**Background**

Public hospitals and rehabilitation centres train people with weak hips to walk again. Therapists lift and steer the legs by hand, which tires them and shortens the session. A joint purchasing body for these hospitals wants a wearable walking-assist exoskeleton for both hips, worn over clothes round the waist and thighs. It buys by tender, about 120 a year. This is a premium product: safety and fit count for more than price.

**Goals**

- Assist each hip with 5 N m, for ten minutes on end, and 15 N m for a second.
- Follow a hip at 700 degrees a second under rated torque.
- Let the leg swing freely without power.
- Let each hip move from 20 degrees back to 90 forward, and 20 outward.
- Walk for 2 hours on one charge; the wearer changes the battery.
- Weigh no more than 2.8 kg, ready to wear.

**Constraints**

- Fit waists of 850 to 1,050 mm, hips 330 to 370 mm wide and thighs of 420 to 550 mm round.
- Be no wider than 560 mm at its widest setting, for doors and armchairs.
- Bear a sideways push of 100 N at the thigh when the wearer stumbles.
- Either hand can stop both hips, within 10 ms. No torque returns until someone asks for it.
- Stay safe after any single fault, and keep touched surfaces within limits, to IEC 60601-1.
- Batteries are charged off the body, on the hospitals' 25.2 V chargers; nominal supply 21.6 V.
- Work in a shower of rain. No loose cables outside.
- Hospital technicians can change worn textiles without opening the gears.

# The design

**What a hip asks for**

The thigh cuff can sit about 250 mm below the hip axis. Peak torque then pushes on the thigh with 15 / 0.253 = 59 N; I design for 65 N. In walking, one hip flexes while the other extends, so the two reactions twist the frame from side to side. In rising from a chair both act the same way, and the pelvis must take 30 N m through belt and back pad. The hardest load is the stumble: 100 N sideways at the cuff is 25 N m about the hip.

First choice: where do the motors go? In a back pack they would leave the hips slim, but a cable on a pulley of 30 mm radius would pull with 15 / 0.03 = 500 N, and its friction would brake an unpowered leg. I put a flat drive on each hip axis. It stands 60.5 mm out from the arm's inner face.

**A drive that the leg can turn**

The gear ratio decides free swing. A rotor ring of 49 g at 34 mm radius, seen through 8:1, feels like about 60 g at the cuff. Through 50:1 the same rotor would feel like 2.2 kg, and one with a quarter of its inertia still like half a kilogram. So I take a large motor and one planetary stage: sun 18, planets 54, ring 126 teeth, 1 + 126/18 = 8.

The bought outer-rotor motor, 70 mm across with a 10 mm stack, gives 0.7 N m at 4.4 A and 2 N m at 12.5 A. At 95% efficiency the hip gets 5.3 and 15.2 N m. At 700 degrees a second, back-EMF and resistance ask for about 16 V of the 21.6 V.

At peak each sun mesh carries 2 / 0.0045 / 3 = 148 N, about 120 MPa at the tooth root. Module 0.5 keeps the ring's body to 68 mm; its four keys reach 76. Such a tooth is only 0.76 mm thick at the pitch line, so the hard case is held to 0.1 mm and leaves a tough core. Sun and planets are hobbed from 16MnCr5 and case-hardened, with shank and bores ground; the 42CrMo4 ring is broached and bonded into its seat.

The output turns in two sealed 45 x 58 x 7 bearings. The thigh lies 94 mm inboard of them, so peak assistance tilts them with 59 x 0.094 = 5.5 N m. Over 7 mm between rows that is 0.8 kN each. The stumble sets their size: its 25 N m makes 25 / 0.007 = 3.6 kN each, against a static rating of 5 kN. Bearings of 45 x 55 x 6 would save 2 mm, but they would take 4.2 kN against a rating of 2.4.

There is no brake, and current limits the torque. The ends of a lip on the gear housing stop the lever when the thigh is 25 degrees back or 110 forward.

**Letting the leg step aside**

An abduction hinge above the drive would swing the whole drive out with the leg. I put it below, on the output lever, 56 mm from the hip axis, so only link and cuff move. A 6 mm pin turns in two plastic bushes, from 10 degrees inward to 30 outward. At each end a tongue of the fork lands flat on a jaw of the lever.

The thigh link is one 7075 strip, 34 x 4 mm, rolled round to the front of the thigh. In the stumble its last screws see 16 N m. With both countersinks taken out of the full thickness, 16 mm of width remains: about 375 MPa, against a yield of 503. The cuff tilts 15 degrees each way on a pin level with the strap's middle, so the strap's pull doesn't tip it. The pad spreads 65 N over about 140 x 74 mm, or 6 kPa.

**A frame that fits and doesn't wind up**

Each arm is a bent 6061 tube, 25 x 10 x 1.5 mm. It slides in a milled crossmember behind the back, from 10 mm in to 20 mm out. Two screws a side clamp it. In the stumble the tube, 72 mm above the hip, sees up to 33 N m of twist: 33,000 / (2 x 200 x 1.5) = 55 MPa. The wires run inside it.

The crossmember carries one drive's reaction to the other as twist, and an open channel is soft in twist, so a 2.5 mm cap closes it into a box. A 4 mm 7075 hanger joins drive and tube. In the stumble it is stressed as highly as the link, at about 370 MPa.

Three studs on each arm bear in a polypropylene sheet inside the belt wing, which spreads the load over the hip. The back pad holds by hook-and-loop.

**Battery and stopping**

Six 18650 cells give 21.6 V and 3 Ah, or 65 Wh. Behind the back they would add at least 18 mm to a 45 mm deep pack, out of the wearer's reach. I put them on the belly, in a dock with two unlike dovetails, a latch and an ejector. The price shows in sitting: from about 60 degrees of flexion the thighs lift the battery on its soft belt, by an estimated 30 mm at 85 degrees.

The supply lead runs inside the right wing and the right tube. A six-wire harness goes through each tube to its driver board. No wire crosses a turning axis, since link and cuff carry no electrics.

A sunk, lit stop key lies in each drive's face. Either key breaks a common loop, which turns off the motor supply and the gate drivers without the controller's software. A separate watchdog can break it too. Only a press of the power key arms the drives again.

**Making 120 a year**

Moulds wouldn't pay at this number, so covers, arm shells, cuff plates and battery case are sintered in PA12, with walls from 1.6 mm on the covers to 3 mm on the cuff plates. M3 screws into these pieces go into metal inserts. Flat 7075 parts are cut by laser, and their threads drilled and tapped in jigs. Gear housing and motor cup are each turned with their bearing seats in one chucking. Textiles, foam and stiffeners are cut by laser and, where they curve, shaped on forms.

Each drive is built on the bench and joined to its hanger and bare tube; the wires go through before the tube's backing plate and grommets. Both tubes are laid in the crossmember and capped. Then come the main board, arm shells, belt wings, covers and legs. A belt wing comes off by three screws, the right one also by a plug, and a cuff by one clip and pin. The dock is sewn to the right wing, so a new right wing brings a new dock or some unpicking.

**Against the brief**

- Torque: 5.3 and 15.2 N m at an assumed efficiency of 95%. The peak needs 94%, so it isn't shown until the gears' losses are measured. Ten minutes at rated torque: to be tested. The copper makes 3 x 0.29 x 4.4² = 17 W, or 10 kJ in ten minutes. If none of it left, a drive of 0.8 kg, at about 0.65 kJ/kg K, would warm by 10 / (0.8 x 0.65) = 19 degrees: from 22 to 41, where the torque is already being cut back. Air takes some of the heat and the plate behind the belt warms last, but even from cold the ten minutes are in doubt. The drive needs a motor with less copper loss, unless a heat-flow sum clears this one.
- Speed: met by calculation at 21.6 V, of which the motor needs 16. On a nearly empty battery, the 2 V left of 18 must also cover leads, half bridges, warm copper and inductance: still to be worked out. With a quarter more turns the motor would draw a fifth less current, but need 5/4 x 16 = 20 V and fall to about 620 degrees a second at 18 V.
- Free swing: low inertia; drag to be tested.
- Movement: met back, with 25 degrees. The joint gives 110 forward, but the battery is in the way from about 60, so 90 isn't shown. Torque ends at 100 forward. Outward: 22 degrees by calculation. The hinge lies below and outside the hip joint, so 25 degrees there would give the thigh itself only about 19. It opens 30, which puts the cuff 110 mm outside and 270 below the hip joint, or 22 degrees out. The cuff then slides nearly 40 mm down the thigh, and wearers must try whether the strap allows that; if not, the link needs a slide. Comfort when seated is the weak spot, because of the battery: the dock must sit higher or the battery be less tall.
- Running time: 55 usable Wh at an estimated 20 W gives 2.7 hours; to be tested. Changing the battery: to be tried by wearers.
- Mass: missed. My sum is about 3.3 kg, and the two drives make up 1.6 kg of it. I know no cheap cure for 0.5 kg, so the buyer is asked: more weight, or less peak torque from smaller drives?
- Hip width: met, 319 to 379 mm. Belt (820 to 1,090 mm) and thigh strap (400 to 570 mm): to be tried on wearers.
- Overall width: met, 2 x (176 + 20 + 60.5) = 513 mm.
- Stumble: not yet shown for the cuff. Link and hanger hold by calculation, and so do the output bearings: as a pure couple over 7 mm, 25 N m loads each with 3.6 kN, below its 5 kN. This leaves out the rings' own resistance to tilting. But the push acts 85 mm behind the cuff's pin, which makes 8.5 N m there: the PA12 plate and the tip's two M3 inserts must be worked out, then all of it tested.
- Stop within 10 ms: designed for 5 ms, to be tested.
- IEC 60601-1: safety after a single fault isn't shown. One shorted transistor could brake the leg with the supply off, so the motor's leads need a switch that parts them, and a fault analysis must come before release. Surfaces: to be tested, above all the warmth at the hip. The belt's lining must stay within 43 degrees C, the limit for ten minutes or more on the skin. So the drive cuts its torque back from 40 at the plate behind the belt, and gives none from 43; a start at 60 would leave the skin to the foam alone. Heat already in the motor still reaches the plate after that, and the low limit may shorten the time at rated torque. The overshoot must be worked out, and the cut-off lowered to suit.
- Charger: voltage met, six cells in series make 6 x 4.2 = 25.2 V; its plug has yet to be matched to the blade socket. Cables: met, all inside tubes, covers and belt.
- Rain: to be tested. Grommets, drains and a rubber skin over the power key are meant for a shower, not for jets. The stop keys still need a seal against water running in past their stems.
- Textiles: met, without opening the gears. A worn thigh pad is changed together with its cuff plate, to which it is glued.
- Price: not costed.

**Half a kilogram too much**

The model that follows has nothing yet that cures its mass. The buyer's answer must come before its release.

design.py (build123d, millimetres) builds the pieces and their assembly, and ends with product, the parts list, where each made piece names the folder of its shop programs. Its other words: bodies: what moves as one, the first standing still; joins: how the copies of a body hold; joints: a tree, each at 0 in the pose drawn; after: joints that move first; holds_by: the pair that keeps a setting, or hand, or load; flexible: thin and springy; stops: copies that meet at the end of a range; couples: gears, screws, belts and cables; followers: pushed along until they touch; springs: their two ends; order: each copy with the way it comes from, and how far; show: about six seconds of the product at work; stands: false if it is held, hung or bolted down; mounted: what a wall, door or bench holds; comes_out: pulls right out; yearly: how many are made in a year; spec: the ratings, loads, sizes and flows of such a product; drives: what moves each axis; tools: tool points with their payload; harnesses: wires and cables with their ends, holds and runs, cut to length; tolerances: datums, sizes and fits that matter, by piece. Part 1 of 4:

FILE: design.py
"""Hip walking-assist exoskeleton: a waist frame with two 8:1 hip drives, two thigh links with cuffs, a belt and a battery."""

import functools
import math

from build123d import *


# x is forward and y the wearer's left. Pieces of one side have y up and z outward from the hip pad.
RIGHT, LEFT = SIDES = (1, -1)

# Stance
HIP_Z = 295.5  # hip axis above the lower cuff's edge
HALF = 176  # middle of the pelvis to the arm liner
FLEXION = {RIGHT: -17, LEFT: 23}
ABDUCTION = {RIGHT: 0, LEFT: 0}
TILT = {RIGHT: 0, LEFT: 0}
FLEXION_RANGE = (-25, 110)
ABDUCTION_RANGE = (-10, 30)  # the hinge lies below and outside the hip joint: the thigh itself gets 22 outward
TILT_RANGE = 15  # each way
WIDTH_RANGE = (-10, 20)  # each arm
FRAME_PITCH = 22  # the frame falls toward the front
BELT_PITCH = 10
DRIVE_LEAN = 14  # the top of each drive leans back
LEVER_LEAD = 8  # lever and link stand ahead of the thigh
MID_SWING = sum(FLEXION_RANGE) / 2 + LEVER_LEAD

# Common sizes
AXIS = [(0, 0)]
WALL, SKIN = 2, 1.6  # of sintered pieces that carry load, and of covers
SEAM = 0.3  # gap between sintered pieces
LEAD_IN = 0.3
CLEAR = {2: 2.2, 2.5: 2.9, 3: 3.4, 4: 4.5}  # clearance holes
PITCH = {2: 0.4, 2.5: 0.45, 3: 0.5, 4: 0.7}
RUN_OUT = 1.5  # core hole under a blind thread
SUNK = 2.24  # head of an ISO 10642 screw, in diameters
INSERT_D, INSERT_L, INSERT_HOLE = 4, 4, 6  # M3 heat-set insert
BOSS_D = 7.6
PILOT_D, SMALL_BOSS_D = 1.75, 5.4  # for 2.2 thread-forming screws
SPACER_D, SPACER_H, WASHER_T = 5, 5, 0.5
E_CLIP_T, E_CLIP_GROOVE = 0.7, 0.8
BOARD_T = 1.6

# Planetary stage, 8:1, packed with 2 g of synthetic gear grease
MODULE = 0.5
SUN_TEETH, PLANET_TEETH, RING_TEETH = 18, 54, 126
RATIO = 1 + RING_TEETH / SUN_TEETH
BACKLASH = 0.03
CASE = 0.2 * MODULE  # depth of the hardened skin on sun and planets: the teeth keep a tough core to their tips
PLANET_R = MODULE * (SUN_TEETH + PLANET_TEETH) / 2
PLANET_ANGLES = (0, 120, 240)
PLANET_Z, PLANET_W = 24, 8
NEEDLE_D, PLANET_PIN_D, PLANET_PIN_L, PLANET_PIN_Z = 8, 4, 18, 17  # HK0408 on an ISO 8734 pin
PLANET_BORE = NEEDLE_D - 0.01  # ground to the wide end of the cup's N6 seat, so that the needles run free on the m6 pin
PIN_PILOT_D, PIN_PILOT_L, PIN_VENT_D = 3.8, 0.5, 2.5  # the pin stops on a shoulder; a punch reaches it from behind
PLANET_HOLES, PLANET_HOLE_D, PLANET_HOLE_R = 6, 5.5, 8.5
THRUST_T, PLANET_PLAY = 0.5, 0.1
SUN_Z = (23.7, 32.4)
SUN_NECK_D, SUN_SHANK_D, SUN_PRESS, SUN_END = 7.5, 5, 0.03, 48  # the shank is degreased, and pressed in with retaining compound
RING_D, RING_Z = 68, SUN_Z  # the ring is bonded into its seat, and the compound fills the play at its keys
KEY_W, KEY_Z, KEY_FILLET, KEY_ROOT_D = 8, 28.5, 1.8, 71  # the keys alone carry peak torque at 11 MPa
FIT, PRESS = 0.04, 0.02  # clearance of spigots, off the shaft; interference of the planet pins, off the bore

# Gear housing and output bearings 6809
OUT_BORE, OUT_D, OUT_W, OUT_Z = 45, 58, 7, 8  # a stumble loads each with 3.6 kN
OUT_JOURNAL_D, OUT_SEAT_D = OUT_BORE + 0.01, OUT_D - 0.01  # k5 and M7: they leave 0.006 to 0.024 of the C3 clearance
OUT_NIP, RETAINER_GAP = 0.1, 0.3  # journal and seat are this much shorter than their rings, which are paired to within 0.05 of full width
PAIR_Z = (OUT_Z, OUT_Z + 2 * OUT_W)  # inner and outer rings, flush within 0.02, are clamped face to face: the pair runs without preload
FLANGE_Z, FLOOR_Z = PAIR_Z[0] + OUT_NIP, PAIR_Z[1] - RETAINER_GAP
RETAINER_T, RETAINER_R, RETAINER_SCREWS, RETAINER_SCREW_L = 1.5, 31.2, 6, 5
RETAINER_THREAD, RETAINER_CORE = 3.5, 4.2
RETAINER_HOLE_D, RETAINER_SINK_D, RETAINER_HEAD = 2.4, 4.4, (3.8, 1.2)  # ISO 15065 countersink, and the head of its ISO 7046 M2 screw
LIP_D, LIP_Z, FACE_Z = 52.5, 2.2, 7
NOSE_D, NOSE_Z = 63, 17
WAIST_D, RIM_D, RIM_Z, JOINT_Z = 72, 76, 29, 34
SPIGOT_D, SPIGOT_Z = 73, 32.5
LUG_R, LUG_W, LUG_FILLET, LUG_THREAD = 41, 7, 3.3, 7

# Planet carrier
CARRIER_D, CARRIER_BORE, CARRIER_WEB_Z = 48, 22, 10
CARRIER_Z = (PLANET_Z - THRUST_T - PLANET_PLAY, PLANET_Z + PLANET_W + THRUST_T + PLANET_PLAY)
POST_BORE, POST_R, POST_THREAD, PLANET_ROOM = 30, 20, 7, 29.5
PLATE_D, PLATE_T, PLATE_BORE = 50, 2.5, 24
PLATE_HOLE_D = PLANET_PIN_D + FIT / 2
PIN_POSITION = 0.015  # zone of the reamed pin holes, in carrier and plate alike
PILOT_SPIGOT_D, PILOT_SPIGOT_Z = 20, 4.3
FLANGE_R, FLANGE_SCREWS, FLANGE_THREAD = 15, 6, 8
MAGNET_D, MAGNET_H, MAGNET_POCKET_D = 6, 2.5, 6.1

# Outer-rotor motor, 36 slots and 42 magnets, on bearings 688
SLOTS, POLES = 36, 42
STATOR_D, STATOR_BORE, STATOR_Z = 64, 44, (40, 50)
YOKE, TOOTH_W, SHOE, END_TURN = 2.2, 2, 0.8, 2
ROTOR_D, ROTOR_BORE, ROTOR_Z, POLE_T, POLE_W = 70, 67, (37.2, 50.5), 1, 4
WEB_Z, WEB_LIP, WEB_RECESS, WEB_HOLES, WEB_HOLE_D, WEB_HOLE_R = 35.7, 0.8, (9, 32), 6, 14, 20
SHAFT_D, SHAFT_END, SHAFT_SHOULDER_D = 8, 51.8, 10.4
JOURNAL_D = SHAFT_D - SUN_PRESS  # the sun's press swells it: the inner rings still slide on, and are bonded
ROTOR_BEARING_D, ROTOR_BEARING_W, ROTOR_BEARING_Z = 16, 5, (39, 45)
ROTOR_SEAT_D = ROTOR_BEARING_D - 0.01  # M7, for bearings with C3 clearance
CLIP_GROOVE_D, CLIP_GROOVE_W, CLIP_T = 7.6, 0.9, 0.8  # DIN 471 8 x 0.8
CLIP_Z = ROTOR_BEARING_Z[1] + ROTOR_BEARING_W
CUP_D, CUP_BORE, CUP_FLANGE_Z, CUP_FLOOR_Z, CUP_TOP = 74, 71, 37, 52.5, 54
CUP_EDGE, CUP_FILLET = 2.5, 2
HUB_BORE, HUB_SHOULDER_D, HUB_BOSS_D, HUB_FOOT_D, HUB_FOOT_Z, HUB_LAND_D = 41, 46, 21, 28, 48.5, 14
LEAD_ANGLE, LEAD_NOTCH_W, LEAD_NOTCH_L, LEAD_NOTCH_R, LEAD_NOTCH_Z = 110, 8, 12, 36, 50

# Encoder boards
FINGER_W, FINGER_Y, FINGER_T, FINGER_HOLES, FINGER_SOCKET_Y = 14, (-15, 50), 1, ((0, -11.5), (0, 11.5)), 45
FINGER_THREAD, FINGER_CORE, FINGER_BED = 3.8, 4.5, 1.2
SENSOR_D, SENSOR_T, SENSOR_TONGUE = 64, 2, 19  # this plate centres the hip encoder on the gear housing, and holds the wearer's hip off the lever
SENSOR_R, SENSOR_PEG_D, BED_END = (LIP_D + NOSE_D) / 4, CLEAR[2] - FIT, -19

# Output lever and abduction hinge
LEVER_Z, LEVER_HUB_D, LEVER_RING_D, LEVER_W, LEVER_FILLET = (2.5, 6.5), 51.5, 48, 30, 3
HINGE_R, HINGE_Z, KNUCKLE = 56, 8.5, 12
HINGE_PIN_D, BUSH_D, BUSH_L, BUSH_FLANGE_D, BUSH_FLANGE_T = 6, 8, 8, 12, 1
TONGUE_R, TONGUE_Z = (9.6, 16.5), (-1, 3)  # the fork's tongue, from the pin: it swings between two jaws of the knuckle
JAW_R, JAW_TOP, JAW_FILLET, JAW_CORNER = 15, 11.5, 1, 3  # it lands flat on them: 100 N at the cuff is 10 MPa there and 20 on the bushes
FORK_PLAY = 0.15  # at each bush
FORK_W, FORK_BRIDGE, FORK_L, FORK_FILLET = 46, 20, 43, 2.2
FORK_GAP = LEVER_W + 2 * (BUSH_FLANGE_T + FORK_PLAY)
LINK_SCREWS = [(x, y) for x in (-9, 9) for y in (-26, -37)]

# Thigh link
LINK_W, LINK_T, LINK_SWEEP = 34, 4, 88
LINK_DROP = 203  # hip axis to the middle of its tip
LINK_FLAT, LINK_ROLL = 28, 66  # flat beside the thigh, then rolled round it
LOBE_W, LOBE_END = 26, 9  # its tip turns down over the cuff's front, and ends this far under its screws

# Cuff; its origin lies on the thigh's axis
CUFF_AT = (2, -243, -79)
THIGH_R, PAD_T, CLOTH_T, LINING_T, TAPE_T = 70, 5, 1, 0.5, 1
PLATE_R = THIGH_R + PAD_T + CLOTH_T
CUFF_PLATE_T = 3
PAD_ARC, PAD_H, PAD_FRONT_H = (66, -190), 74, 84  # degrees from the front, outward
PLATE_ARC, PLATE_Y, PLATE_WING = (60, -42), (-40, 28), 12
CUFF_PIN_D, EAR_T, EAR_R = 5, 5, 5.5
BLOCK_W, BLOCK_UP, BLOCK_DOWN, BLOCK_SCREW_Y, BLOCK_SCREW_Z = 22, 31, 9, 19, 6
STRAP_W, STRAP_T, STRAP_Y, STRAP_SEAM = 38, 1.5, -10, 16
PIVOT = (PLATE_R + CUFF_PLATE_T + 6, STRAP_Y)  # in line with the strap, so that its pull doesn't tip the cuff
STRAP_TAIL, TAB_L = 180, 60  # the tail lies back on the strap and holds by a hook tab: for thighs of 400 to 570 round
BAR_D, BAR_TAIL, BAR_ANGLE = 4, 8, -49  # the strap's fixed bar
BUCKLE_ANGLE, BUCKLE_SEAT = 48, 14  # where the buckle lies on the plate, and how far its joint is past there
BUCKLE_W, BUCKLE_H, BUCKLE_SOCKET, BUCKLE_PLUG, BUCKLE_WALL, BUCKLE_MOUTH, BUCKLE_DEEP = 43.5, 8.5, 41, 18, 1.5, 7.5, 30
BUCKLE_SCREWS = ((-36, -12), (-36, 12))

# Drive cover
COVER_W, COVER_Y, COVER_CORNER, COVER_TOP, COVER_EDGE, COVER_CROWN = 82, (-42, 92), 26, 59.5, 12, 700
COVER_L, COVER_MID = COVER_Y[1] - COVER_Y[0], sum(COVER_Y) / 2
PANEL_W, PANEL_Y, PANEL_CORNER, PANEL_SEAT, PANEL_PROUD = 54, (-28, 56), 19, 0.6, 0.4
PANEL_WINDOW_D = 30  # under the panel, over the rotor encoder's screws
COVER_SCREWS = ((-33.5, 38), (33.5, 38))
REST_Y = -26  # a rib passes a knock on the cover to the motor cup
COLLAR_R, COLLAR_TOP, COLLAR_EDGE = HINGE_R - KNUCKLE / 2 - 1, 19, 3  # the knuckle runs round this collar with an even gap
LEVER_PLAY, APRON_Z = 1, (7.3, 9)  # the liner steps over the lever and closes the cover from below
VENT_W, VENT_Z, VENT_PITCH, VENTS = 3, (22, 42), 6, 5  # air enters below and passes round the motor
LOUVRES, LOUVRE_PITCH, LOUVRE_Y, LOUVRE_PAD = 9, 5, 10, 1.4  # it leaves behind, by slots that fall outward at 45 degrees and shed rain

# Lit stop key in each drive's face
STOP_AT, STOP_D, STOP_Z, STOP_EDGE, STOP_TRAVEL = (0, 72), 24, (55.5, 59), 1, 2
GUARD_D, GUARD_Z, GUARD_EDGE = (33, 28.5), (52, 60.5), 1  # a collar stands 1.5 above the key, and takes the touch of a forearm or a door frame
STEM_D, STEM_GROOVE_D, STEM_GUIDE_Z = 8, 6, (42, 48)
STOP_SPRING_D, STOP_SPRING_WIRE, STOP_SPRING_COILS, STOP_SPRING_FREE = 10.5, 0.8, 3, 12
SWITCH_AT, LAMP_AT, PLUNGER_H = (0, STOP_AT[1] - 2.5), (0, STOP_AT[1] + 3.2), 12

# Hanger and driver board
HANGER_T = 4
HANGER_Z = NOSE_Z - HANGER_T
DRIVER_W, DRIVER_Y, DRIVER_CORNER, DRIVER_NOTCH = 58, (41, 87), 14, (14, 9)
DRIVER_SCREWS = ((-24.5, 45.5), (24.5, 45.5), (-21, 77), (21, 77))
DRIVER_Z = NOSE_Z + SPACER_H
LINER_SCREWS = ((-22, 69), (-32.5, 26))

# Side arm, in the plane of the frame
ARM_Y, ARM_H, ARM_T, ARM_EDGE = 72, 66, 20, 11
ARM_BEND_X, ARM_BEND_R, ARM_TAIL = -78, 60, 12  # where it turns round the back, its radius on the body's side, and the straight behind
ARM_NOSE_X, ARM_NOSE_R = 6, 50
ARM_BLEND, ARM_BLEND_IN = 10, 2  # the shell sweeps up to the drive cover, and ends blunt at the seam
ARM_SCREW = (-54, 95)
ARM_BEND_SCREWS = ((15, -21), (78, -21), (78, 21))  # degrees round the bend, height
BELT_SCREWS, BELT_STUD_D = ((-66, 95), (-62, 50), (-50, 26)), 6  # studs round the screws bear in the belt's stiffener
GRIP_ANGLES, GRIP_RIB = (75, 80, 85, 90), (3, 40)  # the arm is slid by these ribs, in line with its guide
TUBE_H, TUBE_T, TUBE_WALL, TUBE_CORNER = 25, 10, 1.5, 2
TUBE_Z = HANGER_Z - TUBE_T / 2
TUBE_R = ARM_BEND_R + TUBE_Z
TUBE_FRONT, TUBE_LEG = -30, 82
TUBE_SCREWS, TUBE_ACCESS_D = (-63, -47), 8
TUBE_PINS, TUBE_PIN_D, TUBE_PIN_L = (-73, -37), 4, 8  # two ISO 8752 pins carry the drive's reaction
BACKING_L, BACKING_W, BACKING_T, BACKING_CORNER = 30, 20, 2, 2  # a plate in the bore spreads the screws' pull to the tube's side walls
BACKING_X, BACKING_Z = sum(TUBE_SCREWS) / 2, HANGER_Z - TUBE_WALL - BACKING_T
TUBE_END = HALF - ARM_BEND_R - TUBE_LEG  # from the middle of the back
TICK_PITCH, TICK_W, TICK_L, TICK_DEEP = 5, 1, 5, 0.3  # width scale
GROMMET_T, GROMMET_SQUEEZE, GROMMET_SLIT, LANE, LANE_D = 3, 0.8, 0.6, 6.5, 3.5  # slit, to go on after the wires

# Rear pack, x to the wearer's right and z to the rear
PACK_W, PACK_H, PACK_Z, PACK_CORNER, PACK_EDGE, PACK_CROWN = 186, 100, (-10, 35), 24, (5, 13), 330
PACK_SCREWS = [(x, s * y) for x, y in ((-78, 36), (0, 42), (78, 36)) for s in (-1, 1)]
SLIDE_PLAY = 0.15  # a side, for drawn tube with its hard coat
GUIDE_Y, GUIDE_Z = TUBE_H / 2 + SLIDE_PLAY, TUBE_T / 2 + SLIDE_PLAY
CROSS_L, CROSS_WALL, CROSS_BASE, CROSS_THREAD, CAP_T = 176, 6, 2, 6.5, 2.5  # channel and cap are a closed box, which carries one drive's reaction to the other
CROSS_H, CROSS_ROW = 2 * (GUIDE_Y + CROSS_WALL), GUIDE_Y + CROSS_WALL / 2
GATE_X, GATE_W, GATE_Z, GATE_FILLET = 18, 24, -2.5, 4  # the cable loops roll in these gaps of the rails
CAP_SCREWS = [(x, s * CROSS_ROW) for x in (-84, -53, -43, -35, 0, 35, 43, 53, 84) for s in (-1, 1)]
BASE_SCREWS = [(x, s * CROSS_ROW) for x in (-60, 60) for s in (-1, 1)]
STOP_X, STOP_PIN_D, STOP_PIN_L = TUBE_END + 6, 3, 14
CLAMP_X, CLAMP_Y, CLAMP_L = 72, 9, 10  # two screws, at 0.8 N m by a key, press a shoe onto the tube's corners and hold it against 20 N m
SHOE_W, SHOE_L, BRIDGE_T = 12, 24, 6
PLUG_HOLE, PLUG_D, PLUG_BORE, PLUG_GROOVE, PLUG_FLANGE, PLUG_SKIN = 8, 12, 5, 1.5, 1.8, 0.8  # blind grommets shut the key's ways to these screws
MAIN_W, MAIN_H, MAIN_Z = 96, 64, GUIDE_Z + CAP_T + SPACER_H
MAIN_SOCKET, SOCKET_PEG, SOCKET_PEG_D = (39, 20), 4.32, 3  # Micro-Fit, right angle
MAIN_SCREWS = [(x, y) for x in (-28, 28) for y in (-15, 15)]
TIP_RELIEF = (3.4, 1)  # in the rail, for the one board screw that has no gap under it
KEY_D, KEY_H, KEY_TRAVEL = 12, 18, 2.5  # power key
KEY_PINS, KEY_PIN_D = [(x, y) for y in (2.5, -2.5) for x in (-2.54, 0, 2.54)], 0.9
DISH_D, DISH_Z = (31, 38), MAIN_Z + BOARD_T + KEY_H  # it lies sunk, so that a chair's back doesn't press it
MEMBRANE_D, MEMBRANE_T, MEMBRANE_FREE_D = 30, 0.5, 22  # it is pressed through a rubber skin that is bonded into the dish
DRAIN_X, DRAIN_Z, DRAIN = 40, -6, (8, 1.5)  # two slots at the pack's lowest edge let out what comes in along the tubes
TIE_AT = (50, 33)
BACK_PAD, PAD_TAPE = (170, 104, 5), (100, 50)  # hook-and-loop holds the pad over the pack's screws

# Belt wings: cover, foam and lining; heights are square to the belt's front
STIFFENER_T = 1.5  # sewn under the cover and pressed into the foam, it spreads the frame's load over the wing
HEM_W, HEM_T, HEM_X = 10, 0.5, 4  # a tape is sewn along the upper edge, from the arm forward
BELT_LAYERS = {"hem": (-HEM_T, HEM_T), "cover": (0, CLOTH_T), "stiffener": (CLOTH_T, STIFFENER_T), "foam": (CLOTH_T, PAD_T), "lining": (CLOTH_T + PAD_T, LINING_T)}  # depth under the outside, thickness
BELT_T, BELT_GRIP = sum(BELT_LAYERS["lining"]), sum(BELT_LAYERS["stiffener"])
BELT_FLAT, BELT_BENDS = 12, ((55, 55), (180, 35))  # flat ahead of the hip, then outside radius and angle as far as the belly
BELT_FRONT = BELT_FLAT + BELT_BENDS[1][0] - (BELT_BENDS[1][0] - BELT_BENDS[0][0]) * math.sin(math.radians(BELT_BENDS[0][1]))
BELT_Y, BELT_VALLEY = (36, 132), 112
BELT_TAIL, BELT_TAIL_Y = 80, (40, 114)
BELT_LAP = {RIGHT: 139, LEFT: 125}
BELT_HIP_R = {RIGHT: BELT_BENDS[0][0], LEFT: BELT_BENDS[0][0] - (BELT_T + 2 * TAPE_T) / math.sin(math.radians(BELT_BENDS[0][1]))}  # the left wing closes under the right
FLAP_X, FLAP_DROP = (-31, 46), 66
ACCESS_D = 7  # the drive cover's screws pass through the wing
TAPE_H, HOOK_X, LOOP_FLAT, LOOP_HIP = 50, (-14, 86), 121, 45  # hook patch on the right wing, loop tape round the left: for girths of 820 to 1090
CHANNEL_W, CHANNEL_Y, CHANNEL_KNEES = 9, 65, (30, 22)  # the belt lead's way through the right wing

# Battery and dock; x to the wearer's left, z forward
DOCK_Y, DOCK_W, DOCK_T, DOCK_TOP = 88, 156, 4, 28
DOCK_WINDOWS, DOCK_WINDOW = ((-26, -4), (26, -4)), (44, 48)
SEW_W, SEW_T, STITCH_D, STITCH = 6, 1.5, 2, 6  # a sunk, pierced flange in each window is sewn to the belt
BATTERY_W, BATTERY_H, BATTERY_Z, BATTERY_CORNER, BATTERY_EDGE, BATTERY_CROWN = 182, 76, (4.2, 33.5), 10, (3, 7), 1500
BATTERY_WALL, BATTERY_SPLIT, BATTERY_LIP = 1.8, 16, 1.5
BATTERY_SCREWS = [(x, y) for x in (-84, 84) for y in (-20, 20)]
RAILS, RAIL_UNDERCUT, RAIL_Z, RAIL_TOP = ((-62, 6), (60, 16)), 2, 1.7, 14  # dovetails, place and neck: unlike, so that the battery goes in one way only
RAIL_LAND = 0.8  # the edges of the rails and the lips of the grooves end blunt, this thick
RAIL_TAPER, MOUTH_FLARE, RAIL_LEAD = 1.5, 2.5, 10  # lead-in a side, of rails and grooves, and its length
SOLE_W, SOLE_T, SOLE_TOP = 130, 3, -14  # wall and floor are thicker round the hook, on which a dropped battery lands
FACE_INSET, FACE_GROOVE = 9, (1, 0.5)  # the seam round the lid's face: width and depth
END_RIBS, END_RIB_PITCH, END_RIB, END_RIB_Z = 5, 6, (2, 7), 20
CELL_D, CELL_L, CELL_PITCH, CELLS = 18.4, 65, 18.6, 6  # 18650
CELL_X = [-24 + i * CELL_PITCH for i in range(CELLS)]
BMS_W, BMS_H, BMS_T, BMS_Z, BMS_SCREWS = 158, 60, 1.2, 8, ((-74, -24), (-74, 24))
INSULATOR_T, STRIP_T, STRIP_W, STRIP_TONGUE, STRIP_FOOT, STRIP_BEND = 0.5, 0.2, 8, 6, 8, 0.4
CELL_Z = BMS_Z + BMS_T + INSULATOR_T + CELL_D / 2
CELL_CAP_D, CELL_RING_D, CELL_RING_BORE, CELL_RING_T = 8, 18.2, 9, 0.5  # a fish-paper ring round each plus cap keeps the strip off the can's rim
CELL_PAD, CELL_PAD_SQUEEZE = (110, 16, 2), 0.6  # dense foam covers the strips at both ends of the cells
CELL_STOP_Y = CELL_L / 2 + STRIP_T + CELL_PAD[2] - CELL_PAD_SQUEEZE
CELL_STOP_W, CELL_STOP_X, CELL_STOP_LEAD = 3, 6, (0.8, 1.5)  # ribs of tray and lid bear through it on each can's rim, and take a drop
THERMISTOR_AT = [(x + CELL_PITCH / 2, 0) for x in CELL_X[::2]]  # a bead is bonded between each two cells
BEAD_D, BEAD_LEADS, BEAD_HOLE_D = 3, ((0, -1.27), (0, 1.27)), 0.7
LEDGE_W, LEDGE_Y, LEDGE_Z = (136, 120), (-58, -BATTERY_H / 2), 25
LEDGE_SCREWS = [(s * x, -51.5) for x in (36, 54) for s in (-1, 1)]
CONTACT_AT, CONTACT_SIZE, CONTACT_Z = (-43, -43.2), (16, 6.4, 8), 8  # blade header
BLADE_PITCH, BLADE_T, BLADE_Z, BLADE_TOP = 5, 0.8, (10.5, 14.5), -23
LATCH_W, LATCH_Z, LATCH_TRAVEL, BUTTON = 34, 8, 2.6, (22, 10)
LATCH_SHELF, BUTTON_Y = -48, -48  # the latch's bar slides on two shelves, in line with its springs and the hook's ramp
HOOK_W, HOOK_Z, HOOK_BARB, HOOK_CATCH, HOOK_LAND, HOOK_RAMP = 16, (11.5, BATTERY_SPLIT), 2, -44, 0.8, 20
HOOK_TIP = HOOK_CATCH - HOOK_LAND - HOOK_BARB / math.tan(math.radians(HOOK_RAMP))
SPRING_D, SPRING_WIRE, SPRING_COILS, SPRING_Z, SPRING_FREE = 5, 0.5, 10, (2, 15), 16
SPRING_AT = [(s * 13, HOOK_CATCH) for s in (-1, 1)]
EJECTOR_X, EJECTOR_W, EJECTOR_NOSE, EJECTOR_T, EJECTOR_FOOT, EJECTOR_TRAVEL = -25, 9, 5, 7, 2, 3  # it lifts the released battery off its catch
LIFT_D, LIFT_WIRE, LIFT_COILS, LIFT_FREE = 6.5, 0.7, 8, 22  # its spring


def polar(r, angle):
    return r * math.cos(math.radians(angle)), r * math.sin(math.radians(angle))


def turned(angle, x, y, *rest):
    """The point x, y turned about the origin."""
    c, s = polar(1, angle)
    return (x * c - y * s, x * s + y * c, *rest)


def ring_of(r, count, first=0):
    return [polar(r, first + i * 360 / count) for i in range(count)]


def broken(corners):
    """A turned contour (r, z) with the corners (r, z, chamfer) broken."""
    points = []
    for i, (r, z, *edge) in enumerate(corners):
        for other in (corners[i - 1], corners[(i + 1) % len(corners)]) if edge else ():
            share = edge[0] / math.dist((r, z), other[:2])
            points.append((r + (other[0] - r) * share, z + (other[1] - z) * share))
        if not edge:
            points.append((r, z))
    return points


def outline(corners, plane=Plane.XY):
    """A sketch through corners (x, y) or (x, y, radius)."""
    clockwise = sum(a[0] * b[1] - a[1] * b[0] for a, b in zip(corners, [*corners[1:], corners[0]])) < 0
    with BuildSketch() as sketch:
        Polygon(*[c[:2] for c in (corners[::-1] if clockwise else corners)], align=None)
        for x, y, radius in (c for c in corners if len(c) == 3):
            fillet(sketch.vertices().sort_by_distance((x, y, 0))[0], radius)
    return plane * sketch.sketch


def contour(corners):
    return outline(broken(corners), Plane.XZ)


def rounded(width, height, corner, at=(0, 0, 0)):
    with BuildSketch() as sketch:
        RectangleRounded(width, height, corner)
    return Pos(at) * sketch.sketch


def lugged(d, first, z=0, width=LUG_W):
    """A disc with four screw lugs."""
    with BuildSketch() as sketch:
        Circle(d / 2)
        for angle in (0, 90):
            SlotCenterToCenter(2 * LUG_R, width, rotation=angle)
        fillet([v for v in sketch.vertices() if abs(math.hypot(v.X, v.Y) - d / 2) < 0.01], LUG_FILLET)
    return Pos(0, 0, z) * Rot(0, 0, first) * sketch.sketch


def teeth(count, inner, outer, thinned, z=0, first=0):
    """Involute teeth of 20 degrees, reaching inner and outer modules from the pitch circle."""
    pitch = MODULE * count / 2
    base, root, tip = pitch * math.cos(math.radians(20)), pitch - inner * MODULE, pitch + outer * MODULE
    involute = lambda r: math.tan(math.acos(min(base / r, 1))) - math.acos(min(base / r, 1))
    half = lambda r: math.degrees((math.pi * MODULE / 2 - thinned) / (2 * pitch) + involute(pitch) - involute(r))
    radii, edges = (max(base, root), (max(base, root) + tip) / 2, tip), []
    for middle in (first + i * 360 / count for i in range(count)):
        for side in (-1, 1):
            edges.append(Edge.make_three_point_arc(*[polar(r, middle + side * half(r)) for r in radii]))
            if root < base:
                edges.append(Edge.make_line(*[polar(r, middle + side * half(r)) for r in (root, base)]))
        edges.append(Edge.make_line(polar(tip, middle - half(tip)), polar(tip, middle + half(tip))))
        edges.append(Edge.make_line(polar(root, middle + half(root)), polar(root, middle + 360 / count - half(root))))
    return Pos(0, 0, z) * Face(Wire.combine(edges)[0])


def posts(points, d, z0, z1, mode=Mode.ADD):
    with Locations(*[(x, y, (z0 + z1) / 2) for x, y in points]):
        Cylinder(d / 2, abs(z1 - z0), mode=mode)


def holes(points, d, z0, z1):
    posts(points, d, z0, z1, Mode.SUBTRACT)


def block(xs, ys, zs, mode=Mode.ADD):
    with Locations(tuple(sum(span) / 2 for span in (xs, ys, zs))):
        Box(*(abs(b - a) for a, b in (xs, ys, zs)), mode=mode)


def pocket(xs, ys, zs):
    block(xs, ys, zs, Mode.SUBTRACT)


def about(middle, size):
    return middle - size / 2, middle + size / 2


def seats(points, z, up=1):
    """Places on a face at z that looks up (1) or down (-1)."""
    return [Pos(x, y, z) * Rot(0 if up > 0 else 180, 0, 0) for x, y in points]


def countersinks(places, d, depth):
    with Locations(*places):
        CounterSinkHole(CLEAR[d] / 2, SUNK * d / 2, depth, counter_sink_angle=90)


def tapped(places, d, thread, drilled):
    """Blind threads with their core holes."""
    with Locations(*places):
        for size, depth in ((d, thread), (d - PITCH[d], drilled)):
            Cylinder(size / 2, depth, align=(Align.CENTER, Align.CENTER, Align.MAX), mode=Mode.SUBTRACT)


def sleeve(d, bore, z0, z1):
    with BuildPart() as ring:
        posts(AXIS, d, z0, z1)
        holes(AXIS, bore, z0, z1)
    return ring.part


def grip_rib(width, length):
    """Along y, rooted under z = 0."""
    with BuildPart() as rib:
        with BuildSketch(Plane.XY.offset(-0.5)):
            SlotOverall(length, width, rotation=90)
        extrude(amount=0.5 + 0.4 * width)
        fillet(rib.edges().group_by(Axis.Z)[-1], 0.3 * width)
    return rib.part


def dome(top, crown, y=0):
    with BuildPart() as ball:
        with Locations((0, y, top - crown)):
            Sphere(crown, rotation=(90, 0, 0))
    return ball.part


@functools.cache
def pebble(width, height, corner, zs, edges, crown, inset=0, y=0):
    """A rounded case with a crowned face and blended edges; with inset, the room that far inside it."""
    with BuildPart() as case:
        extrude(rounded(width - 2 * inset, height - 2 * inset, corner - inset, (0, y, zs[0] + inset)), zs[1] - zs[0] + 1)
        add(dome(zs[1] - inset, crown - inset, y), mode=Mode.INTERSECT)
        fillet(case.faces().filter_by(GeomType.SPHERE).edges(), edges[1] - inset)
        if edges[0]:
            fillet(case.faces().sort_by(Axis.Z)[0].edges(), edges[0] - inset)
    return case.part


def curled(zone, start, radius, angle, thick):
    """The zone of a flat blank that begins at x = start, rolled to an inside radius: up if the angle is positive."""
    way, box, neutral = math.copysign(1, angle), zone.bounding_box(), radius + thick / 2
    centre = thick / 2 + way * neutral
    axis = Axis((start, 0, centre), (0, -way, 0))
    section = lambda more: Face(Wire.make_polygon([(start, box.min.Y - more, 0), (start, box.max.Y + more, 0), (start, box.max.Y + more, thick), (start, box.min.Y - more, thick)]))
    if zone.area > 0.99999 * box.size.Y * neutral * math.radians(abs(angle)):
        return Solid.revolve(section(0), abs(angle), axis)
    lay = lambda p, r: Vector(start + r * math.sin((p.X - start) / neutral), p.Y, centre - way * r * math.cos((p.X - start) / neutral))
    sheet = Solid.revolve(section(2).rotate(axis, -2), abs(angle) + 4, axis)
    for wire in (zone.outer_wire(), *zone.inner_wires()):
        fence = []
        for edge in wire.edges():
            rails = [[lay(edge @ (i / 24), r) for i in range(25)] for r in (radius - 1, radius + thick + 1)]
            if edge.bounding_box().size.X < 1e-4:
                fence.append(Face(Wire.make_polygon([rails[0][0], rails[0][-1], rails[1][-1], rails[1][0]])))
            else:
                fence.append(Face.make_surface_from_curves(*[Edge.make_spline(rail, parameters=list(range(25))) for rail in rails]))
        parts = ShapeList(sheet.split(Shell(fence), Keep.ALL))
        sheet = min(parts, key=lambda s: s.bounding_box().size.Y) if wire.is_same(zone.outer_wire()) else parts.sort_by(SortBy.VOLUME)[-1]
    return sheet


def bend_length(radius, angle, thick):
    return (radius + thick / 2) * math.radians(abs(angle))


def folded(blank, thick, *runs):
    """A flat blank, rolled. Each run is a heading in the flat and its bends: (flat before it, inside radius, angle)."""
    far = 2000
    strip = lambda x0, x1: Face(Wire.make_polygon([(x0, -far), (x1, -far), (x1, far), (x0, far)]))
    within = lambda flat, x0, x1: cut.faces() if x1 - x0 > 1e-6 and (cut := flat & strip(x0, x1)) else []
    base, parts = blank.face(), []
    for heading, bends in runs:
        place, flat, x = Rot(0, 0, heading), blank.face().rotate(Axis.Z, -heading), bends[0][0]
        base = Sketch(base.faces()) - place * strip(x, far)
        for (_, radius, angle), after in zip(bends, [*(b[0] for b in bends[1:]), far]):
            length, way = bend_length(radius, angle, thick), math.copysign(1, angle)
            parts += [place * curled(zone, x, radius, angle, thick) for zone in within(flat, x, x + length)]
            centre = Pos(x, 0, thick / 2 + way * (radius + thick / 2))
            place, x = place * centre * Rot(0, -angle, 0) * centre.inverse() * Pos(-length, 0, 0), x + length
            parts += [place * Solid.extrude(zone, (0, 0, thick)) for zone in within(flat, x, x + after)]
            x += after
    return parts + [Solid.extrude(zone, (0, 0, thick)) for zone in base.faces()]


def mirrored(piece):
    with BuildPart() as other:
        add(piece)
        mirror(about=Plane.YZ, mode=Mode.REPLACE)
    return other.part


# ---------------------------------------------------------------- hip drive

LUGS = ring_of(LUG_R, 4)
CUP_LUGS = ring_of(LUG_R, 4, 45)
PLANET_AT = [polar(PLANET_R, a) for a in PLANET_ANGLES]
POST_AT = ring_of(POST_R, 3, 60)
FLANGE_AT = ring_of(FLANGE_R, FLANGE_SCREWS, 30)
RETAINER_AT = ring_of(RETAINER_R, RETAINER_SCREWS)
SWING = FLEXION_RANGE[1] - FLEXION_RANGE[0]
GEAR_TURN = MID_SWING - DRIVE_LEAN  # of the gear housing in its cover
SENSOR_AT = [polar(SENSOR_R, 90 + 2 * i * GEAR_TURN) for i in (-1, 0, 1)]
SENSOR_HOLES = [polar(SENSOR_R, 90 + i * GEAR_TURN) for i in (-3, -1, 1, 3)]  # one plate serves either hip


def swept_by_lever(play, z):
    """What the lever's arm sweeps, about -y."""
    half, far = LEVER_W / 2 + play, 80
    return outline([(0, 0), turned(SWING / 2, half, 0), turned(SWING / 2, half, -far), (0, -2 * far), turned(-SWING / 2, -half, -far), turned(-SWING / 2, -half, 0)], Plane.XY.offset(z))


HOUSING_BORES = [(SPIGOT_D / 2, JOINT_Z, LEAD_IN), (SPIGOT_D / 2, RING_Z[1]), (KEY_ROOT_D / 2, RING_Z[1]), (KEY_ROOT_D / 2, KEY_Z), (RING_D / 2, KEY_Z, LEAD_IN),
                 (RING_D / 2, FLOOR_Z), (OUT_SEAT_D / 2, FLOOR_Z, LEAD_IN), (OUT_SEAT_D / 2, PAIR_Z[0]), (LIP_D / 2, PAIR_Z[0]), (LIP_D / 2, LIP_Z)]


def make_gear_housing():
    with BuildPart() as housing:
        revolve(contour([(0, LIP_Z), (NOSE_D / 2, LIP_Z, 0.5), (NOSE_D / 2, NOSE_Z), (0, NOSE_Z)]))
        extrude(lugged(WAIST_D, 0, NOSE_Z), RIM_Z - NOSE_Z)
        extrude(lugged(RIM_D, 0, RIM_Z), JOINT_Z - RIM_Z)
        revolve(contour([(0, JOINT_Z + 1), (RIM_D, JOINT_Z + 1), (RIM_D, JOINT_Z), *HOUSING_BORES, (0, LIP_Z)]), mode=Mode.SUBTRACT)
        extrude(swept_by_lever(0, 0), FACE_Z, mode=Mode.SUBTRACT)  # the ends of the labyrinth lip are the hard stops
        with Locations((0, 0, JOINT_Z)), PolarLocations(RIM_D / 2, 4, 45):
            Box(RIM_D - RING_D, KEY_W, 2 * (JOINT_Z - KEY_Z), mode=Mode.SUBTRACT)  # for the ring gear's keys
        tapped(seats(LUGS, JOINT_Z) + seats(LUGS, NOSE_Z, -1), 3, LUG_THREAD, JOINT_Z - NOSE_Z)
        tapped(seats(RETAINER_AT, FLOOR_Z), 2, RETAINER_THREAD, RETAINER_CORE)
        tapped(seats(SENSOR_AT, LIP_Z, -1), 2, FINGER_THREAD, FINGER_CORE)
    return housing.part


def retainer_blank():
    with BuildSketch() as blank:
        Circle(RING_D / 2 - 0.2)
        Circle(LIP_D / 2, mode=Mode.SUBTRACT)
    return blank.sketch


def make_bearing_retainer():
    with BuildPart() as retainer:
        extrude(retainer_blank(), RETAINER_T)
        with Locations(*seats(RETAINER_AT, RETAINER_T)):
            CounterSinkHole(RETAINER_HOLE_D / 2, RETAINER_SINK_D / 2, RETAINER_T, counter_sink_angle=90)
    return retainer.part


def ring_keys():
    with BuildSketch() as keys:
        for angle in (0, 90):
            Rectangle(RIM_D + 2, KEY_W - FIT, rotation=angle)
        Circle(RIM_D / 2, mode=Mode.INTERSECT)
        Circle(RING_D / 2 - 0.3)
        fillet([v for v in keys.vertices() if math.hypot(v.X, v.Y) < RING_D / 2], KEY_FILLET)
    return Pos(0, 0, KEY_Z) * Rot(0, 0, 45) * keys.sketch


def ring_gaps():
    return teeth(RING_TEETH, 0.9, 1.25, -BACKLASH, RING_Z[0], 180 / RING_TEETH)


def make_ring_gear():
    with BuildPart() as ring:
        revolve(contour([(0, RING_Z[0]), ((RING_D - FIT) / 2, RING_Z[0], LEAD_IN), ((RING_D - FIT) / 2, KEY_Z), (0, KEY_Z)]))
        extrude(ring_keys(), RING_Z[1] - KEY_Z)
        extrude(ring_gaps(), RING_Z[1] - RING_Z[0], dir=(0, 0, 1), mode=Mode.SUBTRACT)
    return ring.part


def make_planet_gear():
    bore = PLANET_BORE / 2
    with BuildPart() as planet:
        extrude(teeth(PLANET_TEETH, 1.25, 1, BACKLASH), PLANET_W, dir=(0, 0, 1))
        revolve(contour([(0, -1), (NEEDLE_D, -1), (NEEDLE_D, 0), (bore, 0, LEAD_IN), (bore, PLANET_W), (0, PLANET_W)]), mode=Mode.SUBTRACT)
        holes(ring_of(PLANET_HOLE_R, PLANET_HOLES), PLANET_HOLE_D, 0, PLANET_W)
    return planet.part


def make_sun_gear():
    shank = (SUN_SHANK_D + SUN_PRESS) / 2
    with BuildPart() as sun:
        extrude(teeth(SUN_TEETH, 1.25, 1, BACKLASH, SUN_Z[0]), SUN_Z[1] - SUN_Z[0], dir=(0, 0, 1))
        revolve(contour([(0, SUN_Z[1]), (SUN_NECK_D / 2, SUN_Z[1]), (SUN_NECK_D / 2, WEB_Z), (shank, WEB_Z), (shank, SUN_END, 0.5), (0, SUN_END)]))
    return sun.part


CARRIER_JOURNAL = [((PILOT_SPIGOT_D - FIT / 2) / 2, PILOT_SPIGOT_Z, LEAD_IN), ((PILOT_SPIGOT_D - FIT / 2) / 2, FLANGE_Z), (OUT_JOURNAL_D / 2, FLANGE_Z, 0.5),
                   (OUT_JOURNAL_D / 2, PAIR_Z[1]), (CARRIER_D / 2, PAIR_Z[1]), (CARRIER_D / 2, CARRIER_Z[1])]


def make_planet_carrier():
    with BuildPart() as carrier:
        revolve(contour([(0, PILOT_SPIGOT_Z), *CARRIER_JOURNAL, (0, CARRIER_Z[1])]))
        holes(AXIS, CARRIER_BORE, CARRIER_WEB_Z, CARRIER_Z[1])
        holes(AXIS, POST_BORE, *CARRIER_Z)
        holes(PLANET_AT, PLANET_ROOM, *CARRIER_Z)  # three posts are left between the planets
        for d, z in ((PIN_VENT_D, OUT_Z), (PIN_PILOT_D, PLANET_PIN_Z), (PLANET_PIN_D - PRESS, PLANET_PIN_Z + PIN_PILOT_L)):
            holes(PLANET_AT, d, z, CARRIER_Z[0])
        holes(AXIS, MAGNET_POCKET_D, PILOT_SPIGOT_Z, PILOT_SPIGOT_Z + MAGNET_H)
        tapped(seats(FLANGE_AT, FLANGE_Z, -1), 4, FLANGE_THREAD, CARRIER_Z[0] - FLANGE_Z)
        tapped(seats(POST_AT, CARRIER_Z[1]), 2.5, POST_THREAD, POST_THREAD + RUN_OUT)
    return carrier.part


def make_carrier_plate():
    with BuildPart() as plate:
        posts(AXIS, PLATE_D, 0, PLATE_T)
        Hole(PLATE_BORE / 2)
        holes(PLANET_AT, PLATE_HOLE_D, 0, PLATE_T)
        countersinks(seats(POST_AT, PLATE_T), 2.5, PLATE_T)
    return plate.part


def lead_notch():
    """The phase leads leave the cup here."""
    with BuildSketch(Plane.XY.offset(LEAD_NOTCH_Z)) as notch, Locations(polar(LEAD_NOTCH_R, LEAD_ANGLE)):
        SlotCenterToCenter(LEAD_NOTCH_L, LEAD_NOTCH_W, rotation=LEAD_ANGLE)
    return notch.sketch


def make_motor_cup():
    low, high = ROTOR_BEARING_Z
    with BuildPart() as cup:
        revolve(contour([(0, SPIGOT_Z), ((SPIGOT_D - FIT) / 2, SPIGOT_Z, LEAD_IN), ((SPIGOT_D - FIT) / 2, JOINT_Z), (CUP_D / 2, JOINT_Z), (CUP_D / 2, CUP_TOP, CUP_EDGE), (0, CUP_TOP)]))
        extrude(lugged(RIM_D, 45, JOINT_Z), CUP_FLANGE_Z - JOINT_Z)
        seat = (STATOR_BORE - FIT) / 2
        revolve(outline([(0, SPIGOT_Z), (CUP_BORE / 2, SPIGOT_Z), (CUP_BORE / 2, CUP_FLOOR_Z, CUP_FILLET), (HUB_SHOULDER_D / 2, CUP_FLOOR_Z, CUP_FILLET),
                         (HUB_SHOULDER_D / 2, STATOR_Z[1]), (seat, STATOR_Z[1]), (seat, STATOR_Z[0] + LEAD_IN), (seat - LEAD_IN, STATOR_Z[0]), (HUB_BORE / 2, STATOR_Z[0]),
                         (HUB_BORE / 2, CUP_FLOOR_Z), (HUB_FOOT_D / 2, CUP_FLOOR_Z), (HUB_FOOT_D / 2, HUB_FOOT_Z), (HUB_BOSS_D / 2, HUB_FOOT_Z),
                         (HUB_BOSS_D / 2, low), (0, low)], Plane.XZ), mode=Mode.SUBTRACT)  # room for the rotor, round the stator's hub
        bore = ROTOR_SEAT_D / 2
        revolve(contour([(0, low), (bore + LEAD_IN, low), (bore, low + LEAD_IN), (bore, low + ROTOR_BEARING_W), (HUB_LAND_D / 2, low + ROTOR_BEARING_W),
                         (HUB_LAND_D / 2, high), (bore, high), (bore, CUP_TOP - LEAD_IN), (bore + LEAD_IN, CUP_TOP), (0, CUP_TOP)]), mode=Mode.SUBTRACT)
        holes(CUP_LUGS, CLEAR[3], JOINT_Z, CUP_FLANGE_Z)
        tapped(seats(FINGER_HOLES, CUP_TOP), 2, FINGER_THREAD, FINGER_CORE)
        extrude(lead_notch(), CUP_TOP - LEAD_NOTCH_Z, mode=Mode.SUBTRACT)
    return cup.part


ROTOR_SHAFT = [(JOURNAL_D / 2, SHAFT_END, LEAD_IN), (JOURNAL_D / 2, ROTOR_BEARING_Z[0]), (SHAFT_SHOULDER_D / 2, ROTOR_BEARING_Z[0]), (SHAFT_SHOULDER_D / 2, ROTOR_BEARING_Z[0] - 0.4),
               ((ROTOR_BORE - FIT) / 2, ROTOR_BEARING_Z[0] - 0.4, 0.2), ((ROTOR_BORE - FIT) / 2, WEB_Z + WEB_LIP), (ROTOR_D / 2, WEB_Z + WEB_LIP), (ROTOR_D / 2, WEB_Z)]


def make_rotor_hub():
    with BuildPart() as hub:
        revolve(contour([(SUN_SHANK_D / 2, SHAFT_END), *ROTOR_SHAFT, (SUN_SHANK_D / 2, WEB_Z, LEAD_IN)]))
        revolve(contour([(WEB_RECESS[0], ROTOR_Z[0]), (WEB_RECESS[1], ROTOR_Z[0]), (WEB_RECESS[1], STATOR_Z[0]), (WEB_RECESS[0], STATOR_Z[0])]), mode=Mode.SUBTRACT)
        revolve(contour([(CLIP_GROOVE_D / 2, CLIP_Z), (SHAFT_D, CLIP_Z), (SHAFT_D, CLIP_Z + CLIP_GROOVE_W), (CLIP_GROOVE_D / 2, CLIP_Z + CLIP_GROOVE_W)]), mode=Mode.SUBTRACT)
        holes(AXIS, MAGNET_POCKET_D, SHAFT_END - MAGNET_H, SHAFT_END)
        holes(ring_of(WEB_HOLE_R, WEB_HOLES), WEB_HOLE_D, WEB_Z, ROTOR_Z[0])
    return hub.part


def jaw_face(i):
    """Root and tip, in y and z about the pin, of the face that the tongue meets in adduction (0) or abduction (1)."""
    y, z = turned(-ABDUCTION_RANGE[i], -JAW_R, TONGUE_Z[i])
    return (-KNUCKLE / 2, z + (y + KNUCKLE / 2) * math.tan(math.radians(ABDUCTION_RANGE[i]))), (y, z)


JAWS = [[(y - HINGE_R, z + HINGE_Z) for y, z in jaw_face(i)] for i in (0, 1)]
LEVER_END, LEVER_TOP = JAWS[0][1][0], HINGE_Z + JAW_TOP
KNUCKLE_BACK = [(-HINGE_R - KNUCKLE / 2, LEVER_TOP), (KNUCKLE / 2 - HINGE_R, HINGE_Z + KNUCKLE / 2)]


def lever_plan():
    with BuildSketch() as plan:
        Circle(LEVER_HUB_D / 2)
        Rectangle(LEVER_W, -LEVER_END, align=(Align.CENTER, Align.MAX))
        fillet([v for v in plan.vertices() if -LEVER_HUB_D / 2 < v.Y < -1], LEVER_FILLET)
        fillet(plan.vertices().group_by(Axis.Y)[0], JAW_CORNER)
    return plan.sketch


def make_output_lever():
    (inner_root, inner_tip), (outer_root, outer_tip) = JAWS
    side = [(HINGE_R, LEVER_Z[0]), (LEVER_END, LEVER_Z[0]), inner_tip, (*inner_root, JAW_FILLET), (*outer_root, JAW_FILLET), outer_tip, (outer_tip[0], LEVER_TOP),
            *KNUCKLE_BACK, (KNUCKLE_BACK[1][0], LEVER_Z[1]), (HINGE_R, LEVER_Z[1])]
    with BuildPart() as lever:
        extrude(lever_plan(), LEVER_TOP)
        extrude(outline(side, Plane.YZ), LEVER_HUB_D, both=True, mode=Mode.INTERSECT)
        posts(AXIS, LEVER_RING_D, LEVER_Z[1], OUT_Z)  # clamps the bearings' inner rings before it lands on the carrier
        holes(AXIS, PILOT_SPIGOT_D, 0, OUT_Z)
        countersinks(seats(FLANGE_AT, LEVER_Z[0], -1), 4, OUT_Z)
        with Locations((0, -HINGE_R, HINGE_Z)):
            Cylinder(BUSH_D / 2, LEVER_W, rotation=(0, 90, 0), mode=Mode.SUBTRACT)
        mouths = lever.edges().filter_by(GeomType.CIRCLE)
        chamfer([e for e in mouths if abs(e.radius - BUSH_D / 2) < 0.01 or abs(e.radius - PILOT_SPIGOT_D / 2) < 0.01 and e.arc_center.Z > LEVER_Z[1]], LEAD_IN)
    return lever.part


def in_drive(x, y, *rest):
    """A point of the arm's plane, seen from the drive."""
    return turned(-FRAME_PITCH - DRIVE_LEAN, x, y, *rest)


ARM_TO_DRIVE = Rot(0, 0, FRAME_PITCH + DRIVE_LEAN)
HANGER_LUGS = ring_of(LUG_R, 4, GEAR_TURN)
HANGER_TUBE_SCREWS = [in_drive(x, ARM_Y) for x in TUBE_SCREWS]
HANGER_TUBE_PINS = [in_drive(x, ARM_Y) for x in TUBE_PINS]

def hanger_blank():
    low, high = about(ARM_Y, TUBE_H - 5)
    with BuildSketch() as blank:
        add(lugged(WAIST_D, GEAR_TURN, width=LUG_W + 0.4))
        add(outline([(-30, 8), (30, 8), (38, 26, 6), (38, 42, 4), (30, 50, 8), (29, 78, 4), in_drive(TUBE_FRONT - 4, high, 4), in_drive(ARM_BEND_X - 2, high, 5),
                     in_drive(ARM_BEND_X - 2, low, 5), (-29, 85, 10), (-35, 72, 20), (-35, 46, 6), (-38, 42, 4), (-38, 26, 6)]))
        Circle(NOSE_D / 2 + 0.15, mode=Mode.SUBTRACT)
        add(outline([(-18, WAIST_D / 2, 5), (15, WAIST_D / 2, 5), (15, 66, 8), (-18, 77, 10)]), mode=Mode.SUBTRACT)  # passes the hip encoder's lead
    return blank.sketch


def make_hanger():
    with BuildPart() as hanger:
        extrude(hanger_blank(), HANGER_T)
        holes([*HANGER_LUGS, *COVER_SCREWS], CLEAR[3], 0, HANGER_T)
        holes(HANGER_TUBE_SCREWS, 4, 0, HANGER_T)
        holes(HANGER_TUBE_PINS, TUBE_PIN_D, 0, HANGER_T)
        holes(DRIVER_SCREWS, 2.5, 0, HANGER_T)
        holes(LINER_SCREWS, 3, 0, HANGER_T)
    return hanger.part


def make_encoder_board():
    with BuildPart() as board:
        extrude(rounded(FINGER_W, FINGER_Y[1] - FINGER_Y[0], 2, (0, sum(FINGER_Y) / 2, 0)), FINGER_T)
        holes(FINGER_HOLES, CLEAR[2], 0, FINGER_T)
    return board.part


def sensor_plan(play=0):
    with BuildSketch() as plan:
        Circle(SENSOR_D / 2 + play)
        Rectangle(SENSOR_TONGUE + 2 * play, FINGER_Y[1] + play, align=(Align.CENTER, Align.MIN))
        fillet([v for v in plan.vertices() if 1 < v.Y < FINGER_Y[1] - 1], 5 - play)
    return plan.sketch


def sensor_bed():
    end = FINGER_Y[1] + 4
    return rounded(FINGER_W + 2 * SEAM, end - BED_END, 3, (0, (end + BED_END) / 2, SENSOR_T - FINGER_BED))


def make_sensor_plate():
    with BuildPart() as plate:
        extrude(sensor_plan(), SENSOR_T)
        extrude(sensor_bed(), FINGER_BED, mode=Mode.SUBTRACT)
        posts(FINGER_HOLES, SENSOR_PEG_D, 0, SENSOR_T)
        countersinks(seats(SENSOR_HOLES, 0, -1), 2, SENSOR_T)
    return plate.part


def make_driver_board():
    half, (low, high), notch = DRIVER_W / 2, DRIVER_Y, DRIVER_NOTCH[0] / 2
    side = [(notch, low + DRIVER_NOTCH[1], 2), (notch, low, 1), (half, low, 3), (half, high, DRIVER_CORNER)]
    with BuildPart() as board:
        extrude(outline(side + [(-x, y, r) for x, y, r in side[::-1]]), BOARD_T)
        holes(DRIVER_SCREWS, 2.7, 0, BOARD_T)
        with Locations(SWITCH_AT):
            holes(KEY_PINS, KEY_PIN_D, 0, BOARD_T)
    return board.part


def cover_body(inset=0):
    return pebble(COVER_W, COVER_L, COVER_CORNER, (-WALL - 1, COVER_TOP), (0, COVER_EDGE), COVER_CROWN, inset, COVER_MID)


def cover_plan(inset):
    return rounded(COVER_W - 2 * inset, COVER_L - 2 * inset, COVER_CORNER - inset, (0, COVER_MID, 0))


def lever_way(more=0):
    return Rot(0, 0, GEAR_TURN) * swept_by_lever(LEVER_PLAY + more, 0)


def collar(inset):
    with BuildPart() as drum:
        posts(AXIS, 2 * (COLLAR_R - inset), 0, COLLAR_TOP - inset)
        fillet(drum.edges().sort_by(Axis.Z)[-1], COLLAR_EDGE - inset)
        extrude(lever_way(WALL - inset), COLLAR_TOP, mode=Mode.INTERSECT)
    return drum.part


def panel_layer(inset, below, above):
    """A layer of the cover's crown."""
    with BuildPart() as layer:
        extrude(rounded(PANEL_W - 2 * inset, PANEL_Y[1] - PANEL_Y[0] - 2 * inset, PANEL_CORNER - inset, (0, sum(PANEL_Y) / 2, 0)), COVER_TOP + 5)
        add(dome(COVER_TOP + above, COVER_CROWN + above, COVER_MID), mode=Mode.INTERSECT)
        add(dome(COVER_TOP - below, COVER_CROWN - below, COVER_MID), mode=Mode.SUBTRACT)
    return layer.part


def stop_guard():
    (foot, rim), (low, high) = GUARD_D, GUARD_Z
    with BuildPart() as guard:
        revolve(outline([(0, low), (foot / 2, low), (rim / 2, high, GUARD_EDGE), (0, high)], Plane.XZ))
    return guard.part


@functools.cache
def make_drive_cover_right():
    well, floor = STOP_D + 2 * SEAM, STOP_Z[0] - STOP_TRAVEL  # a blow on the key ends here, not on the switch
    with BuildPart() as room:
        add([cover_body(SKIN), collar(SKIN)])
        posts(COVER_SCREWS, BOSS_D, NOSE_Z, COVER_TOP, Mode.SUBTRACT)
        for x, y in COVER_SCREWS:
            block((x, 1.3 * x), about(y, WALL), (NOSE_Z, COVER_TOP), Mode.SUBTRACT)
        pocket(about(0, PANEL_WINDOW_D), about(REST_Y, SKIN), (CUP_TOP + SEAM, COVER_TOP))
        posts([STOP_AT], well + 2 * SKIN, floor - SKIN, COVER_TOP, Mode.SUBTRACT)
        posts([STOP_AT], STOP_SPRING_D + 2 * WALL, STEM_GUIDE_Z[0], floor, Mode.SUBTRACT)
    with BuildPart() as cover:
        add([cover_body(), collar(0), Pos(*STOP_AT) * stop_guard()])
        add(room.part, mode=Mode.SUBTRACT)
        split(bisect_by=Plane.XY.offset(WALL))
        add(panel_layer(0, PANEL_SEAT, 1), mode=Mode.SUBTRACT)
        holes(AXIS, PANEL_WINDOW_D, CUP_TOP, COVER_TOP)
        extrude(lever_way(WALL + SEAM), APRON_Z[1], mode=Mode.SUBTRACT)
        with Locations(ARM_TO_DRIVE.inverse()):
            pocket((ARM_BEND_X - 5, TUBE_FRONT), (ARM_Y - 22, ARM_Y + 17), (0, NOSE_Z + 0.8))  # tube and hanger pass into the arm
        holes(COVER_SCREWS, INSERT_D, NOSE_Z, NOSE_Z + INSERT_HOLE)
        for d, z in ((well, floor), (STOP_SPRING_D + 2 * SEAM, STEM_GUIDE_Z[1]), (STEM_D + SEAM, STEM_GUIDE_Z[0])):
            holes([STOP_AT], d, z, GUARD_Z[1])
        high, middle, rear = VENT_Z[1] - VENT_Z[0], sum(VENT_Z) / 2, -COVER_W / 2 - LOUVRE_PAD
        with BuildSketch(Plane.XZ.offset(-COVER_Y[0])), Locations((0, middle)), GridLocations(VENT_PITCH, 0, VENTS, 1):
            SlotOverall(high, VENT_W, rotation=90)
        extrude(amount=WALL, both=True, mode=Mode.SUBTRACT)
        extrude(Plane.YZ.offset(rear) * rounded((LOUVRES + 1) * LOUVRE_PITCH, high + 2 * WALL, 3, (LOUVRE_Y, middle, 0)), LOUVRE_PAD + SKIN / 2)
        deep, half = LOUVRE_PAD + SKIN, VENT_W / 2
        with BuildSketch(Plane.XY.offset(VENT_Z[0])), Locations((rear, LOUVRE_Y)), GridLocations(0, LOUVRE_PITCH, 1, LOUVRES):
            Polygon((0, -half), (deep, deep - half), (deep, deep + half), (0, half), align=None)
        extrude(amount=high, mode=Mode.SUBTRACT)
    return cover.part


def make_drive_cover_left():
    return mirrored(make_drive_cover_right())


def make_drive_face():
    with BuildPart() as face:
        add(panel_layer(SEAM, PANEL_SEAT, PANEL_PROUD))
    return face.part


SWITCH_Z = DRIVER_Z + BOARD_T
STEM_END = SWITCH_Z + PLUNGER_H
STEM_GROOVE = (STEM_GUIDE_Z[0] - E_CLIP_T, STEM_GUIDE_Z[0] - E_CLIP_T + E_CLIP_GROOVE)
STOP_CONTOUR = [(STEM_D / 2, STEM_END, 0.5), (STEM_D / 2, STOP_Z[0]), (STOP_D / 2, STOP_Z[0]), (STOP_D / 2, STOP_Z[1], STOP_EDGE)]


def make_stop_key():
    """Its stem presses the switch and leads the lamp's light into the cap."""
    with BuildPart() as key:
        revolve(contour([(0, STEM_END), *STOP_CONTOUR, (0, STOP_Z[1])]))
        add(sleeve(STOP_D, STEM_GROOVE_D, *STEM_GROOVE), mode=Mode.SUBTRACT)  # for a DIN 6799 clip
    return key.part


def make_stop_spring():
    return sleeve(STOP_SPRING_D, STOP_SPRING_D - 2 * STOP_SPRING_WIRE, 0, STOP_Z[0] - STEM_GUIDE_Z[1])


# ---------------------------------------------------------------- side arms

BEND_AXIS = Axis((ARM_BEND_X, 0, -ARM_BEND_R), (0, -1, 0))
STOP_PIN = Pos(ARM_BEND_X - TUBE_R - TUBE_T / 2, 0, STOP_X - HALF) * Rot(0, -90, 0)
TICKS = [PACK_W / 2 - HALF - travel for travel in range(WIDTH_RANGE[0], WIDTH_RANGE[1] + 1, TICK_PITCH)]
